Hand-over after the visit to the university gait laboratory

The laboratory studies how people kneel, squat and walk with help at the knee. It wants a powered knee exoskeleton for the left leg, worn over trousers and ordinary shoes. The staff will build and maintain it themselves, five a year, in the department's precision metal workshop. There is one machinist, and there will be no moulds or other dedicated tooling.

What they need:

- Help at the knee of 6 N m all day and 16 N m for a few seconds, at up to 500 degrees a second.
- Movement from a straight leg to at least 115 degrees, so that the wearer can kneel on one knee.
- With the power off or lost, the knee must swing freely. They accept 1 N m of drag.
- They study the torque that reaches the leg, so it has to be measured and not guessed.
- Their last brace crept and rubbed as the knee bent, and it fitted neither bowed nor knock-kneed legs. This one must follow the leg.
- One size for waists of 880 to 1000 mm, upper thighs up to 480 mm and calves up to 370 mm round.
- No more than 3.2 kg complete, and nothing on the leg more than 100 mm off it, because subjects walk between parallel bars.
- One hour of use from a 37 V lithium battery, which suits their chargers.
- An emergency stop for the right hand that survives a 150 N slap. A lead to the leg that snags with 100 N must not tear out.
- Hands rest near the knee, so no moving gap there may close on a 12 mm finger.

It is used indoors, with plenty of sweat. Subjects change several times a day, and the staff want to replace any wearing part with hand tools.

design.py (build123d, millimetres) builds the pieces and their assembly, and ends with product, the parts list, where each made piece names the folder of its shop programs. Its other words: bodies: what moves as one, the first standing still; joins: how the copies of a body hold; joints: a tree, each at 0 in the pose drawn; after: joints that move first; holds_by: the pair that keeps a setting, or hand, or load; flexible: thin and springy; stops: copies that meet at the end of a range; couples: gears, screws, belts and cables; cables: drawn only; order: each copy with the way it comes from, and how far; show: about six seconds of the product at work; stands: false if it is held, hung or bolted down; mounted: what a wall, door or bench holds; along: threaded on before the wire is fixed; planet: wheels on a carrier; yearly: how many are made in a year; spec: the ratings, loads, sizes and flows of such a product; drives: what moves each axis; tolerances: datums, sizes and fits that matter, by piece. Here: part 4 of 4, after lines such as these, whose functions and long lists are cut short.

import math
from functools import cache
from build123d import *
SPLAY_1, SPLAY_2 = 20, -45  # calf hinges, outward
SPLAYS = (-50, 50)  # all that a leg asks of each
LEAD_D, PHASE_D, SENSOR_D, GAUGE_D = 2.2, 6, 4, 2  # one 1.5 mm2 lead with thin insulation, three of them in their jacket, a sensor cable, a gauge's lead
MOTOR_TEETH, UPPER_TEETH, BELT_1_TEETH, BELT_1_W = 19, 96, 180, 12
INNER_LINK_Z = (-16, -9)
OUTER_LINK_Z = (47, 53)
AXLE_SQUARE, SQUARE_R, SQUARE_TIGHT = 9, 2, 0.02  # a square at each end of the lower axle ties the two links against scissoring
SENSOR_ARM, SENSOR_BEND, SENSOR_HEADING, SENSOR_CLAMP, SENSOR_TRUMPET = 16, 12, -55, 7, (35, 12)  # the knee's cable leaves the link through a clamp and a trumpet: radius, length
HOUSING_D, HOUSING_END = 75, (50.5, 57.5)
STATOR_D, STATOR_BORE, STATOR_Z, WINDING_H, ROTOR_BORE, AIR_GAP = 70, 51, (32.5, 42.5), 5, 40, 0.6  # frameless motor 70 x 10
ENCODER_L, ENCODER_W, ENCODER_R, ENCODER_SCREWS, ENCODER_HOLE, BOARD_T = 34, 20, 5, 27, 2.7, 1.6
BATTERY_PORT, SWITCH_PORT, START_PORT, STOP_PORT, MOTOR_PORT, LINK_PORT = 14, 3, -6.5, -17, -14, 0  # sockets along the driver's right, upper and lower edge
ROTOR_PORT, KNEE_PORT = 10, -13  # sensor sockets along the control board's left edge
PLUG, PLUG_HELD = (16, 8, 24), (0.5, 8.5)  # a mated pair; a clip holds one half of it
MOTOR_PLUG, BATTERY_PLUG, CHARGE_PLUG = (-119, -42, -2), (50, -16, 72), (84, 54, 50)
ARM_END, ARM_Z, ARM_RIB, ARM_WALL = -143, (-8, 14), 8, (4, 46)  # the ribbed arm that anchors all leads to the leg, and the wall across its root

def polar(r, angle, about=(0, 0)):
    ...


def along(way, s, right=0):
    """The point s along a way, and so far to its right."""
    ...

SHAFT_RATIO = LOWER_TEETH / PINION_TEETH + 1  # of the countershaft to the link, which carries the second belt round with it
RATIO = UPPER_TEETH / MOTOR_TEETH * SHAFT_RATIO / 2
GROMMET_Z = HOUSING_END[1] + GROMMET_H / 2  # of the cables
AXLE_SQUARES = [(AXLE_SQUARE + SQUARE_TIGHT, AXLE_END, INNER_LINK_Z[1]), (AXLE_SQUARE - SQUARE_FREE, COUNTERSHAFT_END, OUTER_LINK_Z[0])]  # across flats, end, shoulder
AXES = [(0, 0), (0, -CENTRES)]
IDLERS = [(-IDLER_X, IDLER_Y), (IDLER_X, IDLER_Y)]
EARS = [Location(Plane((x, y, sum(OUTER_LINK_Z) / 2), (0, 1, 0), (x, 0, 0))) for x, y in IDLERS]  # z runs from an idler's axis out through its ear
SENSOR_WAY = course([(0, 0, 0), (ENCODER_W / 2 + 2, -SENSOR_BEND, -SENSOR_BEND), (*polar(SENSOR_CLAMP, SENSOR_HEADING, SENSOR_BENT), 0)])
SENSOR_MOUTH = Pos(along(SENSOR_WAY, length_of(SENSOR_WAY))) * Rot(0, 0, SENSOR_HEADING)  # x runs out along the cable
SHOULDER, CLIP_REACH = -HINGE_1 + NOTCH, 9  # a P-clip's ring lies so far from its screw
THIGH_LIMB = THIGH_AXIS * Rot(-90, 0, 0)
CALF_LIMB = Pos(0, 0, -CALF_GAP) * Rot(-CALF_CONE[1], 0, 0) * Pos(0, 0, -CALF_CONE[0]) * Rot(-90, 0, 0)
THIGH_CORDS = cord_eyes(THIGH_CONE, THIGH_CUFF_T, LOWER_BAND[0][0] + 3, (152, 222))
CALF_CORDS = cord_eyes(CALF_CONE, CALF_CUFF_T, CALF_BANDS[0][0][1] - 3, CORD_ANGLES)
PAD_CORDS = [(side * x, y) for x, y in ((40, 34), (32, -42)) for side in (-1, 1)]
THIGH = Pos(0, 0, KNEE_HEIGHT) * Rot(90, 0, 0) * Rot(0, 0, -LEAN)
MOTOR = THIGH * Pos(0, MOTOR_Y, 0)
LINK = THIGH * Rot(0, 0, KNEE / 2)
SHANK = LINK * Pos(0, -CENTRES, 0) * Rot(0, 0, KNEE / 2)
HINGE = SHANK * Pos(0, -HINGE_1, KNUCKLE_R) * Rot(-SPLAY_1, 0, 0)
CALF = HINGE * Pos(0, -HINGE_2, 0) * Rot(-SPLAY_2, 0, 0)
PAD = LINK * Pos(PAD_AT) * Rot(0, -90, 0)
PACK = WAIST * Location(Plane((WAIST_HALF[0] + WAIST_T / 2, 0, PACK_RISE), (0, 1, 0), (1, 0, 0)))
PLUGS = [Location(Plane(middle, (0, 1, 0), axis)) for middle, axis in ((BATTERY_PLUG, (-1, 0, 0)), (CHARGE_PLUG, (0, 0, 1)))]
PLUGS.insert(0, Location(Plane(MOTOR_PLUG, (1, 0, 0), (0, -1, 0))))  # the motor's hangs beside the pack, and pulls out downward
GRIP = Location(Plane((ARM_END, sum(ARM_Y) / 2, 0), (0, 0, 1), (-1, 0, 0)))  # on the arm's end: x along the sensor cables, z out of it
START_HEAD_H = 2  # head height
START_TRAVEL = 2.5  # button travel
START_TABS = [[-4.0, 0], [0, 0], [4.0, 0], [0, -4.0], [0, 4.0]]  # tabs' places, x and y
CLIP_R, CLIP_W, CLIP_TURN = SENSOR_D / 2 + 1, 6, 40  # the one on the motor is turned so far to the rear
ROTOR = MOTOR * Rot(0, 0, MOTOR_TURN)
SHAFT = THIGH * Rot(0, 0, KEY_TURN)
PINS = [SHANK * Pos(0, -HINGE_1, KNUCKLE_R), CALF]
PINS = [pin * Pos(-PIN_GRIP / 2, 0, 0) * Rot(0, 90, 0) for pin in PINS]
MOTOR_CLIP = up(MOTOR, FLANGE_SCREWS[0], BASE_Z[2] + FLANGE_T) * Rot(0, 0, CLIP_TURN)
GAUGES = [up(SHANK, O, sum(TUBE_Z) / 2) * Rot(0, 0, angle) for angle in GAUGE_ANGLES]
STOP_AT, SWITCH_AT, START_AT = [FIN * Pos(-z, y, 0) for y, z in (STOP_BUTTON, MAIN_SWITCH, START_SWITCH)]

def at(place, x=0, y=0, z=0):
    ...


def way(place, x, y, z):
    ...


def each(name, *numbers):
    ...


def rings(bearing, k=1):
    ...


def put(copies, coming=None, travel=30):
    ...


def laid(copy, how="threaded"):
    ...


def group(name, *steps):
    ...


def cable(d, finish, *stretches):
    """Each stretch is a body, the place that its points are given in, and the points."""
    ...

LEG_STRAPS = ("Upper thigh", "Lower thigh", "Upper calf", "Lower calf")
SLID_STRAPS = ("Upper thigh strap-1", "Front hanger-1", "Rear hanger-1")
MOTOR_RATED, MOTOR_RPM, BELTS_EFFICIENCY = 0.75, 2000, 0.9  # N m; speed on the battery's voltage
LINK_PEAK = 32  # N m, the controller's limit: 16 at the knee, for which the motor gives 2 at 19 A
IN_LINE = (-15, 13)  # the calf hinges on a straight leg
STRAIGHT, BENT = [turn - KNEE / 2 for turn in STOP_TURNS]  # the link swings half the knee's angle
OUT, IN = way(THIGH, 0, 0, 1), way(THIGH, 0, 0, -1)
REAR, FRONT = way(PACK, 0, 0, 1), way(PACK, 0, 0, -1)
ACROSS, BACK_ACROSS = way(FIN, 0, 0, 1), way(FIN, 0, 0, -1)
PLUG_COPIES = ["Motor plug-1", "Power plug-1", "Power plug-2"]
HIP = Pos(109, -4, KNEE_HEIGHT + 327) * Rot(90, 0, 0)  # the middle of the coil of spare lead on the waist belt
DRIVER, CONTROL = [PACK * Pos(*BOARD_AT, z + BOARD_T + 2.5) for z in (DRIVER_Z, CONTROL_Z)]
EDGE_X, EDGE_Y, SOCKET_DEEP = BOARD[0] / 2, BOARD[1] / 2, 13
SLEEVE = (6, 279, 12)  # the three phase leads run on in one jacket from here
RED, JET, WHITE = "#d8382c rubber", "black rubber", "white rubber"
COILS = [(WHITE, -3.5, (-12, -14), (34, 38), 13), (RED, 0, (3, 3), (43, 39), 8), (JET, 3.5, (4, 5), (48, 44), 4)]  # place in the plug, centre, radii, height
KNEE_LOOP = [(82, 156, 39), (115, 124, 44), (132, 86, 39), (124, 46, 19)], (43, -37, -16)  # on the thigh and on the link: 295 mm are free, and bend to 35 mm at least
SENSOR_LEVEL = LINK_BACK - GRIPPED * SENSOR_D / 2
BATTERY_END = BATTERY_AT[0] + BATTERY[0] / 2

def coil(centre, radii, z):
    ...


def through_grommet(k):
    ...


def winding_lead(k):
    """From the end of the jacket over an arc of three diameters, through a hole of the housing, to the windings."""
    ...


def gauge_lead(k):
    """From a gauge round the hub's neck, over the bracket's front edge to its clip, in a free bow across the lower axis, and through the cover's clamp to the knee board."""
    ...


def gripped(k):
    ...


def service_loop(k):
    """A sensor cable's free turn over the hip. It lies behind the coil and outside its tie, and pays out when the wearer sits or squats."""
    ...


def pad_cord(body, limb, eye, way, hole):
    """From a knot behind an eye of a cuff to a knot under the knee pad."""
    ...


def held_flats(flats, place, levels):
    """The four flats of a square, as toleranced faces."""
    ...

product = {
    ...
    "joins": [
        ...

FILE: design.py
        ["Thigh tongue-1", "Thigh wrap-1", "sew"], ["Calf tongue-1", "Calf wrap-1", "sew"],  # to one edge; wraps have a loop face outside, and leg straps on both sides
        *[[f"{name} strap-1", f"{name} cuff-1", "linked"] for name in LEG_STRAPS],  # one end is stitched shut round its rung, as a ring
        *[[f"{name} hook tape-1", f"{name} strap-1", "sew"] for name in LEG_STRAPS],
        ["Front hanger-1", "Hip yoke-1", "sew"], ["Rear hanger-1", "Hip yoke-1", "sew"], ["Hip yoke-1", "Waist belt-1", "sew"],
        *[[slide, strap, "clamp"] for slide, strap in zip(each("Strap buckle", 1, 2, 3), SLID_STRAPS)],  # both layers weave through a slide, which grips them
        *[[keeper, "Waist belt-1", "sew"] for keeper in each("Belt keeper", 1, 2, 3)],  # to the inner layer; the tail slides in them
        ["Left brace-1", "Waist belt-1", "sew"], ["Right brace-1", "Waist belt-1", "sew"],
        *[[strap, part, "tie"] for strap in each("Battery strap", 1, 2) for part in ("Pack carrier-1", "Battery-1")],
        *[[plug, "Pack carrier-1", "glue"] for plug in PLUG_COPIES],  # only one half of each pair is glued, and the other pulls out; the last is a blind socket that parks the charging lead
        ["Main switch-1", "Pack carrier-1", "snap"],
    ],
    "joints": [
        {"name": "knee", "type": "hinge", "on": "thigh", "moves": "link", "at": at(THIGH), "axis": OUT, "range": [STRAIGHT, BENT]},
        {"name": "lower axis", "type": "hinge", "on": "link", "moves": "shank", "at": at(SHANK), "axis": OUT, "range": [STRAIGHT, BENT]},
        {"name": "countershaft", "type": "hinge", "on": "thigh", "moves": "countershaft", "at": at(THIGH), "axis": OUT},
        {"name": "motor", "type": "hinge", "on": "thigh", "moves": "rotor", "at": at(MOTOR), "axis": OUT},
        *[{"name": name, "type": "hinge", "on": "link", "moves": name, "at": at(LINK, *xy), "axis": OUT} for name, xy in zip(("front idler", "rear idler"), IDLERS)],
        {"name": "start button", "type": "slide", "on": "thigh", "moves": "start button", "at": at(START_AT, z=START_HEAD_H), "axis": BACK_ACROSS, "range": [0, START_TRAVEL], "holds_by": "hand"},
        # The wearer's calf moves both hinges and ends their travel; they have no stops of their own
        {"name": "upper calf hinge", "type": "hinge", "on": "shank", "moves": "hinge link", "at": at(HINGE), "axis": way(HINGE, -1, 0, 0), "range": [a - SPLAY_1 for a in SPLAYS],
         "after": {"knee": STRAIGHT, "lower calf hinge": 25 - SPLAY_2}, "holds_by": "load"},
        {"name": "lower calf hinge", "type": "hinge", "on": "hinge link", "moves": "calf", "at": at(CALF), "axis": way(CALF, -1, 0, 0), "range": [a - SPLAY_2 for a in SPLAYS],
         "after": {"knee": STRAIGHT}, "holds_by": "load"},
    ],
    "couples": [
        {"follows": "lower axis", "drive": "knee", "ratio": 1, "between": ["Shank roller-1", "Thigh roller-1"], "planet": True},
        # The link swings as far as the lower axis and carries the second belt round: the countershaft turns 50 / 20 against the link, and once more against the thigh
        {"follows": "countershaft", "drive": "lower axis", "ratio": SHAFT_RATIO, "between": ["Pinion-1", "Lower pulley-1"], "belt": "Second belt-1", "planet": True},
        {"follows": "motor", "drive": "countershaft", "ratio": UPPER_TEETH / MOTOR_TEETH, "between": ["Motor pulley-1", "Upper pulley-1"], "belt": "First belt-1"},
        *[{"follows": name, "drive": "lower axis", "between": [f"Idler-{k}", "Lower pulley-1"], "belt": "Second belt-1", "crossed": True} for k, name in enumerate(("front idler", "rear idler"), 1)],
    ],
    "stops": [{"joint": "knee", "at": STRAIGHT, "between": ["Stop pin-1", "Stop pad-1"]}, {"joint": "knee", "at": BENT, "between": ["Stop pin-1", "Stop pad-3"]}],
    "drives": [{"joint": "knee", "by": ["Motor stator-1", "Motor rotor-1"], "rated": round(2 * RATIO * MOTOR_RATED * BELTS_EFFICIENCY), "peak": LINK_PEAK, "speed": int(6 * MOTOR_RPM / (2 * RATIO))}],  # on the link: 6 and 16 N m at the knee
    # Supply: battery 37 V, 10 A peak, protected -> plug -> driver board J1 -> 10 A fuse in a holder -> soft-start transistor -> bridge. The main switch (J2) carries only its gate's 0.4 mA.
    # The battery is charged through its own lead.
    # 12 V, 0.5 A: converter on the driver board -> control board (J5), and through the stop button's closed contact (J4) and a self-holding relay to the gate drivers.
    # The stop drops the relay, which tells the controller; only the start button (J6), whose lamp shows that the drive is armed, pulls it in again.
    # 3.3 V, 0.1 A: regulator on the control board -> encoder board and Hall board, knee board and strain bridge.
    # Motor: bridge (J3) -> plug -> three leads of 1.5 mm2, 7.2 A steady and 20 A for seconds; thermistors in the windings and on the bridge cut the current back. No brake: without power the knee swings free.
    # Hall board and winding thermistor: encoder board J2. Encoder board J1: control board J2, by a screened high-flex cable of ten cores.
    # Strain gauges: knee board J2 (three ways) and J3 (four), which feed them the opposite way round, and where their signal is converted. Knee board J1: control board J3, by a screened high-flex cable of seven cores.
    "cables": [
        *[cable(LEAD_D, finish, ("thigh", DRIVER, [(MOTOR_PORT + x, EDGE_Y - SOCKET_DEEP, 0), (MOTOR_PORT + x, EDGE_Y, 0), (MOTOR_PORT + x - 4, EDGE_Y + 13 + x, 0), (MOTOR_PORT - 22, EDGE_Y + 18 + x, 0)]),
                ("thigh", PACK, [(-110 - x, 0, 8), (MOTOR_PLUG[0] - x, -14, MOTOR_PLUG[2] + 1)]), ("thigh", PACK * PLUGS[0], [(-x, 0, -PLUG[2] / 2 - 6), (-x, 0, -PLUG[2] / 2)])) for finish, x, *_ in COILS],
        *[cable(LEAD_D, finish, ("thigh", PACK * PLUGS[0], [(-x, 0, PLUG[2] / 2), (-x, 0, PLUG[2] / 2 + 5), (-x - 12, -3, PLUG[2] / 2 + 16 - x)]),
                ("thigh", HIP, [(54 + x, -48, -14 + z), (centre[0] + radii[0] + 3, centre[1] - 12, z - 2), *coil(centre, radii, z), (-42 + x, -26, z + 4)]), ("thigh", THIGH, [SLEEVE])) for finish, x, centre, radii, z in COILS],
        cable(1.5, "white plastic", ("thigh", HIP, [*[(12, *polar(9, angle, (-38, 10))) for angle in range(130, 491, 45)], (18, -48, 18)])),  # a tie holds the coil together
        cable(PHASE_D, JET, ("thigh", THIGH, [SLEEVE, (-10, 268, 15), (-48, 249, 22), (-78, 216, 42), (-73, 193, 57)]), ("thigh", MOTOR, [(-56, 4.5, GROMMET_Z - 0.5), *through_grommet(0)])),
        *[winding_lead(k) for k in range(3)],
        cable(SENSOR_D, JET, ("thigh", CONTROL, [(-EDGE_X, ROTOR_PORT, 0), (-EDGE_X - 19, ROTOR_PORT, -0.5), (-EDGE_X - 35, ROTOR_PORT - 1.5, -7.5)]), gripped(0), ("thigh", HIP, [(52, -23, -9), (30, -30, -4)]), service_loop(0),
              ("thigh", HIP, [(22, -48, 2), (-12, -66, 5)]), ("thigh", THIGH, [(-8, 260, 12), (-50, 243, 20), (-82, 211, 39), (-77, 186, 56)]), ("thigh", MOTOR, [(-57, -3, GROMMET_Z - 0.5), *through_grommet(1), (-20, -2, GROMMET_Z), (-ENCODER_W / 2, 0, HOUSING_END[1] + BOARD_T + 2)])),
        cable(2.5, JET, ("thigh", MOTOR, [(ENCODER_W / 2, 0, HOUSING_END[1] + BOARD_T + 1.5), (19, 0, HOUSING_END[1] + 2.5), (25, 0, HOUSING_END[1] - 3), (28, 0, STATOR_Z[1] + WINDING_H + 1.2)])),
        cable(SENSOR_D, JET, ("thigh", CONTROL, [(-EDGE_X, KNEE_PORT, 0), (-EDGE_X - 19, KNEE_PORT + 1.5, -0.5), (-EDGE_X - 35, KNEE_PORT + 6, -7.5)]), gripped(1), ("thigh", HIP, [(54, -33, -8), (32, -39, -4)]), service_loop(1),
              ("thigh", HIP, [(22, -52, 7), (-10, -72, 17)]), ("thigh", THIGH, [(20, 245, 28), (31, 211, 35)]), ("thigh", MOTOR_CLIP, [(CLIP_REACH, side * CLIP_W / 2, CLIP_R) for side in (1, -1)]),
              ("thigh", THIGH, KNEE_LOOP[0]), ("link", LINK, KNEE_LOOP[1:]), ("link", LINK * SENSOR_MOUTH, [(SENSOR_TRUMPET[1], 0, SENSOR_LEVEL), (0, 0, SENSOR_LEVEL), (-SENSOR_CLAMP, 0, SENSOR_LEVEL)]),
              ("link", LINK, [(*along(SENSOR_WAY, ENCODER_W / 2 + s), SENSOR_LEVEL - lift) for s, lift in ((11, 0.2), (7, 0.6), (3, 0.9), (0, 1))])),
        *[gauge_lead(k) for k in range(2)],
        *[lead for finish, k in ((RED, 1), (JET, -1)) for lead in (
            cable(2.5, finish, ("thigh", PACK, [(BATTERY_END, 14 + 3 * k, 38), (BATTERY_END + 8, 14 + 3 * k, 46), (BATTERY_END + 9, 6 + 3 * k, 68), (BATTERY_END, BATTERY_PLUG[1] + 4 + 3.6 * k, 80 + 3 * k)]),
                  ("thigh", PACK * PLUGS[1], [(3.6 * k, 0, -PLUG[2] / 2 - 7), (3.6 * k, 0, -PLUG[2] / 2)])),
            cable(2.5, finish, ("thigh", PACK * PLUGS[1], [(3.6 * k, 0, PLUG[2] / 2), (3.6 * k, 0, PLUG[2] / 2 + 8)]), ("thigh", PACK, [(16, -14 + 3 * k, 86 - 3 * k), (9, -16 + 3 * k, 68), (20, -20 + 3 * k, 36)]),
                  ("thigh", DRIVER, [(EDGE_X + 14, BATTERY_PORT + 2.5 * k, 2), (EDGE_X, BATTERY_PORT + 2.5 * k, 0), (EDGE_X - SOCKET_DEEP, BATTERY_PORT + 2.5 * k, 0)])),
            cable(2, finish, ("thigh", PACK, [(BATTERY_END, 30 + 3 * k, 20), (BATTERY_END + 6, 36 + 3 * k, 19)]), ("thigh", PACK * PLUGS[2], [(3.6 * k - 3, 0, -PLUG[2] / 2 - 12), (3.6 * k, 0, -PLUG[2] / 2)])),
            cable(1.6, RED, ("thigh", DRIVER, [(EDGE_X - 6, SWITCH_PORT + k, 0), (EDGE_X + 22, SWITCH_PORT + k, 0)]), ("thigh", SWITCH_AT, [(12 - 3.5 * k, -8, -50), (3.5 - 3.5 * k, 0, -30), (3.5 - 3.5 * k, 0, -19.5)])),
            cable(1.6, finish, ("thigh", DRIVER, [(EDGE_X - 9, STOP_PORT + 1.25 * k, 0), (EDGE_X + 16, STOP_PORT + 1.25 * k, 0)]), ("thigh", STOP_AT, [(3, 5 * k, -50), (0, 6.5 * k, -34)])))],
        *[cable(1.3, finish, ("thigh", DRIVER, [(EDGE_X - 6, START_PORT + y, 0), (EDGE_X + 18, START_PORT + y, 0)]), ("thigh", START_AT, [(tab[0], tab[1] - 6, -52), (*tab, -40), (*tab, -33)]))
          for finish, y, tab in zip((WHITE, WHITE, RED, JET), (-3, -1, 1, 3), START_TABS[:2] + START_TABS[3:])],
        cable(3.5, "grey rubber", ("thigh", DRIVER, [(LINK_PORT, 1 - EDGE_Y, 0), (LINK_PORT, -EDGE_Y - 9, 3), (LINK_PORT, -EDGE_Y - 14, 13)]), ("thigh", CONTROL, [(LINK_PORT, -EDGE_Y - 9, -3), (LINK_PORT, 1 - EDGE_Y, 0)])),
        *[pad_cord("thigh", THIGH * THIGH_LIMB, eye, -1, hole) for eye, hole in zip(THIGH_CORDS, PAD_CORDS[:2])],  # elastic cords hold the knee pad
        *[pad_cord("calf", CALF * CALF_LIMB, eye, 1, hole) for eye, hole in zip(CALF_CORDS, PAD_CORDS[2:])],
    ],
    "order": [
        put("Thigh frame-1"),
        put(each("Dowel", 1, 2), IN),
        put("Jack block-1", OUT), put(each("Jack block screw", 1, 2), IN),
        group("thigh roller", put("Thigh roller-1"), put(each("Stop pad", 1, 2, 3, 4), IN, 10), put(rings("Shaft bearing", 1), IN), put("Shaft spacer-1", OUT), put(rings("Shaft bearing", 2), OUT)),
        put("@thigh roller", IN), put(each("Roller screw", 1, 2, 3, 4), IN),
        group("rotor", put("Rotor shaft-1"), put("Motor rotor-1", IN, 50), put("Magnet-1", OUT, 10), put(rings("Front bearing"), IN, 40), put(rings("Rear bearing"), OUT)),
        group("stator", put("Motor housing-1"), put(["Motor stator-1", "Motor windings-1", "Motor Hall board-1"], IN, 40)),
        group("actuator", put("Motor base-1"), put("@rotor", OUT, 50), put("@stator", OUT, 50), put(each("Housing screw", 1, 2, 3), OUT, 45), put("Cable clip-1", OUT, 45), put("Clip screw-1", OUT, 50),
              put("Pulley spacer-1", IN), put("Motor key-1", way(ROTOR, 1, 0, 0), 10), put("Motor pulley-1", IN), put("Pulley washer-1", IN), put("Pulley screw-1", IN),
              put("Encoder board-1", OUT), put(each("Encoder screw", 1, 2), OUT), put("Grommet-1", OUT), put("Grommet-2", OUT), put("Motor cap-1", OUT), put(each("Motor cap screw", *range(1, 7)), OUT),
              laid("First belt-1", "wound")),  # hung on the motor's pulley while that lies open
        put("@actuator", OUT, 40), put(each("Base washer", 1, 2, 3), IN), put(["Top base screw-1", *each("Base screw", 1, 2)], IN),
        group("upper pulley", put("Upper pulley-1"), put("Upper flange-1", OUT, 15)),
        group("countershaft", put("Countershaft-1"), put("Magnet-2", IN, 10), put("Key-1", way(SHAFT, 1, 0, 0), 15), put("@upper pulley", OUT, 50)),
        put("@countershaft", OUT, 50), put("Jack screw-1", way(THIGH, 0, 1, 0), 25),  # the upper pulley slides into the slack belt, and the jack screw draws that tight
        group("lower pulley", put("Lower pulley-1"), put("Lower flange-1", OUT, 15), put(rings("Axle bearing", 1), OUT),
              *[{"put": [f"Strain gauge-{k}"], "path": [[8 * v for v in way(place, 1, 0, 0)], [30 * v for v in IN]]} for k, place in enumerate(GAUGES, 1)]),
        group("shank roller", put("Shank roller-1"), put(each("Stop pad", 5, 6, 7, 8), IN, 10), put(rings("Axle bearing", 2), IN)),
        group("shank", put("Shank bracket-1"), put(each("Dowel", 5, 6), OUT), put("@lower pulley", OUT), put(each("Hub screw", 1, 2, 3, 4), IN),
              put(each("Dowel", 3, 4), IN), put("@shank roller", IN), put(each("Roller screw", 5, 6, 7, 8), IN), put("Clip post-1", IN), put("Cable clip-2", IN), put("Gauge clip screw-1", IN)),
        put("@shank", way(LINK, 0, -1, 0), 60), put("Lower axle-1", OUT, 80),
        put(each("Shaft shim", 1, 2), IN),
        group("inner link", put("Inner link-1"), put(rings("Shaft bearing", 3), OUT), put(each("Stop pin", 1, 2, 3, 4), OUT)),
        put("@inner link", IN), put("Axle washer-1", IN), put("Axle screw-1", IN), put("Nip guard-1", IN), put("Knee board-1", IN), put("Encoder cover-1", IN),
        put([*each("Encoder screw", 3, 4, 5), *each("Guard screw", 1, 2)], IN),
        laid("Second belt-1", "wound"), put("Pinion-1", OUT, 40), put("Pinion flange-1", OUT),  # the loose belt is hung on the lower pulley, and the pinion slides into it
        group("outer link", put("Outer link-1"), put(rings("Link bearing", 1), OUT)),
        put("@outer link", OUT, 40), put(each("Shaft washer", 1, 2), OUT), put(each("Shaft screw", 1, 2), OUT),
        *[group(f"idler {k}", put(f"Idler-{k}"), put(rings("Idler bearing", k), IN), put(f"Idler stud-{k}", OUT), put(f"Idler washer-{k}", IN), put(f"Idler screw-{k}", IN)) for k in (1, 2)],
        *[put(f"@idler {k}", way(LINK * ear, 0, 0, 1), 40) for k, ear in enumerate(EARS, 1)],  # from the side, against the belt's back
        put(each("Idler washer", 3, 4), OUT), put(each("Stud screw", 1, 2), OUT),
        *[put(f"Idler jack screw-{k}", way(LINK * ear, 0, 0, 1), 15) for k, ear in enumerate(EARS, 1)],
        put(each("Axis cap", 1, 2), OUT), put(each("Axis cap screw", *range(1, 9)), OUT),
        put(each("Hanger tab", 1, 2), IN, 10), put(each("Tab screw", 1, 2), IN),
        put("Upper thigh cuff-1", IN, 40), put("Lower thigh cuff-1", IN, 40), put(each("Thigh cuff screw", *range(1, 9)), IN, 200),
        group("hinge", put("Hinge link-1"), put(each("Hinge bush", 1, 3), way(HINGE, 1, 0, 0), 10), put(each("Hinge bush", 2, 4), way(HINGE, -1, 0, 0), 10)),
        put("@hinge", way(SHANK, 0, -1, 0)), put("Hinge pin-1", way(HINGE, -1, 0, 0), 50), put("Circlip-1", way(PINS[0], -1, 0, 0), 15),
        group("calf", put("Calf bar-1"), put(["Upper calf cuff-1", "Lower calf cuff-1"], way(CALF, 0, 0, -1)), put(each("Calf cuff screw", *range(1, 9)), way(CALF, 0, 0, -1))),
        put("@calf", way(CALF, 0, -1, 0)), put("Hinge pin-2", way(HINGE, -1, 0, 0), 50), put("Circlip-2", way(PINS[1], -1, 0, 0), 15),
        *[laid(f"{name} {piece}-1", "wound") for name in ("Thigh", "Calf") for piece in ("wrap", "tongue")],
        *[laid(f"{name} {piece}-1") for name in LEG_STRAPS for piece in ("strap", "hook tape")], laid("Front hanger-1"), laid("Rear hanger-1"),
        *[{"put": [f"Strap buckle-{k}"], "along": strap} for k, strap in enumerate(SLID_STRAPS, 1)],
        put("Hip yoke-1", IN), laid("Waist belt-1", "wound"),
        group("pack", put("Pack carrier-1"), put(each("Insert", 1, 2, 3, 4), REAR), put(each("Insert", 5, 6), BACK_ACROSS), put("Main switch-1", ACROSS),
              put(["Stop button body-1", "Stop button head-1"], ACROSS), put("Stop button nut-1", BACK_ACROSS, 15), put("Stop button contacts-1", BACK_ACROSS, 15),
              put(["Start button body-1", "Start button head-1"], ACROSS, 40), put("Start button nut-1", BACK_ACROSS, 35),
              *[put(plug, way(PACK * place, 0, 0, 1), 25) for plug, place in zip(PLUG_COPIES, PLUGS)],
              put("Driver board-1", REAR), put(each("Standoff", 1, 2, 3, 4), REAR), put("Control board-1", REAR), put("Board hood-1", REAR, 40), put(each("Hood screw", 1, 2, 3, 4), REAR, 45),
              put("Clamp bar-1", BACK_ACROSS), put(each("Clamp screw", 1, 2), BACK_ACROSS), put("Battery-1", REAR, 60), laid("Battery strap-1"), laid("Battery strap-2")),
        *[{"put": copies, "along": "Waist belt-1"} for copies in (["@pack"], each("Belt keeper", 1, 2, 3), ["Waist buckle-1", "Waist buckle eye-1"])],  # over the belt's open ends
        laid("Left brace-1"), laid("Right brace-1"),
        {"put": each("Brace adjuster", 1, 2, 3), "along": "Left brace-1"}, {"put": each("Brace adjuster", 4, 5, 6), "along": "Right brace-1"},
        group("knee pad", put("Knee pad-1"), put("Knee liner-1", way(PAD, 0, 0, -1))), put("@knee pad", way(PAD, 0, 0, 1), 50),
    ],
    "show": [
        *[{"move": {"start button": travel}, "seconds": 0.2} for travel in (START_TRAVEL, 0)],
        {"move": {"knee": STRAIGHT, "upper calf hinge": IN_LINE[0] - SPLAY_1, "lower calf hinge": IN_LINE[1] - SPLAY_2}, "seconds": 1.6},
        *[{"move": {"knee": STRAIGHT + swing}, "seconds": 0.7} for swing in (30, 1, 30, 1)],
        {"move": {"knee": 0, "upper calf hinge": 0, "lower calf hinge": 0}, "seconds": 1.6},
    ],
    "tolerances": {
        "Lower axle": {"features": [flat for flats, end, shoulder in AXLE_SQUARES for flat in held_flats(flats, AXES[0], (end, shoulder))]},
        "Inner link": {"features": held_flats(AXLE_SQUARE, AXES[1], INNER_LINK_Z)},
        "Outer link": {"features": held_flats(AXLE_SQUARE, AXES[1], OUTER_LINK_Z)},
    },
    "stands": False,
    "mounted": ["Waist belt-1", "Thigh wrap-1"],  # the wearer's hips and thigh hold these
    "spec": {"grams": 3200, "volts": 37, "run_hours": 1,
             "loads": [{"joint": "knee", "newton_metres": LINK_PEAK},
                       {"on": "Pack carrier-1", "newtons": 150, "way": BACK_ACROSS, "at": at(STOP_AT, 0, 9)},  # a palm on the stop button
                       {"on": "Pack carrier-1", "newtons": 100, "way": FRONT, "at": at(PACK * GRIP, ARM_Z[1], 0, -2)}]},  # a snag of the cables to the leg
}
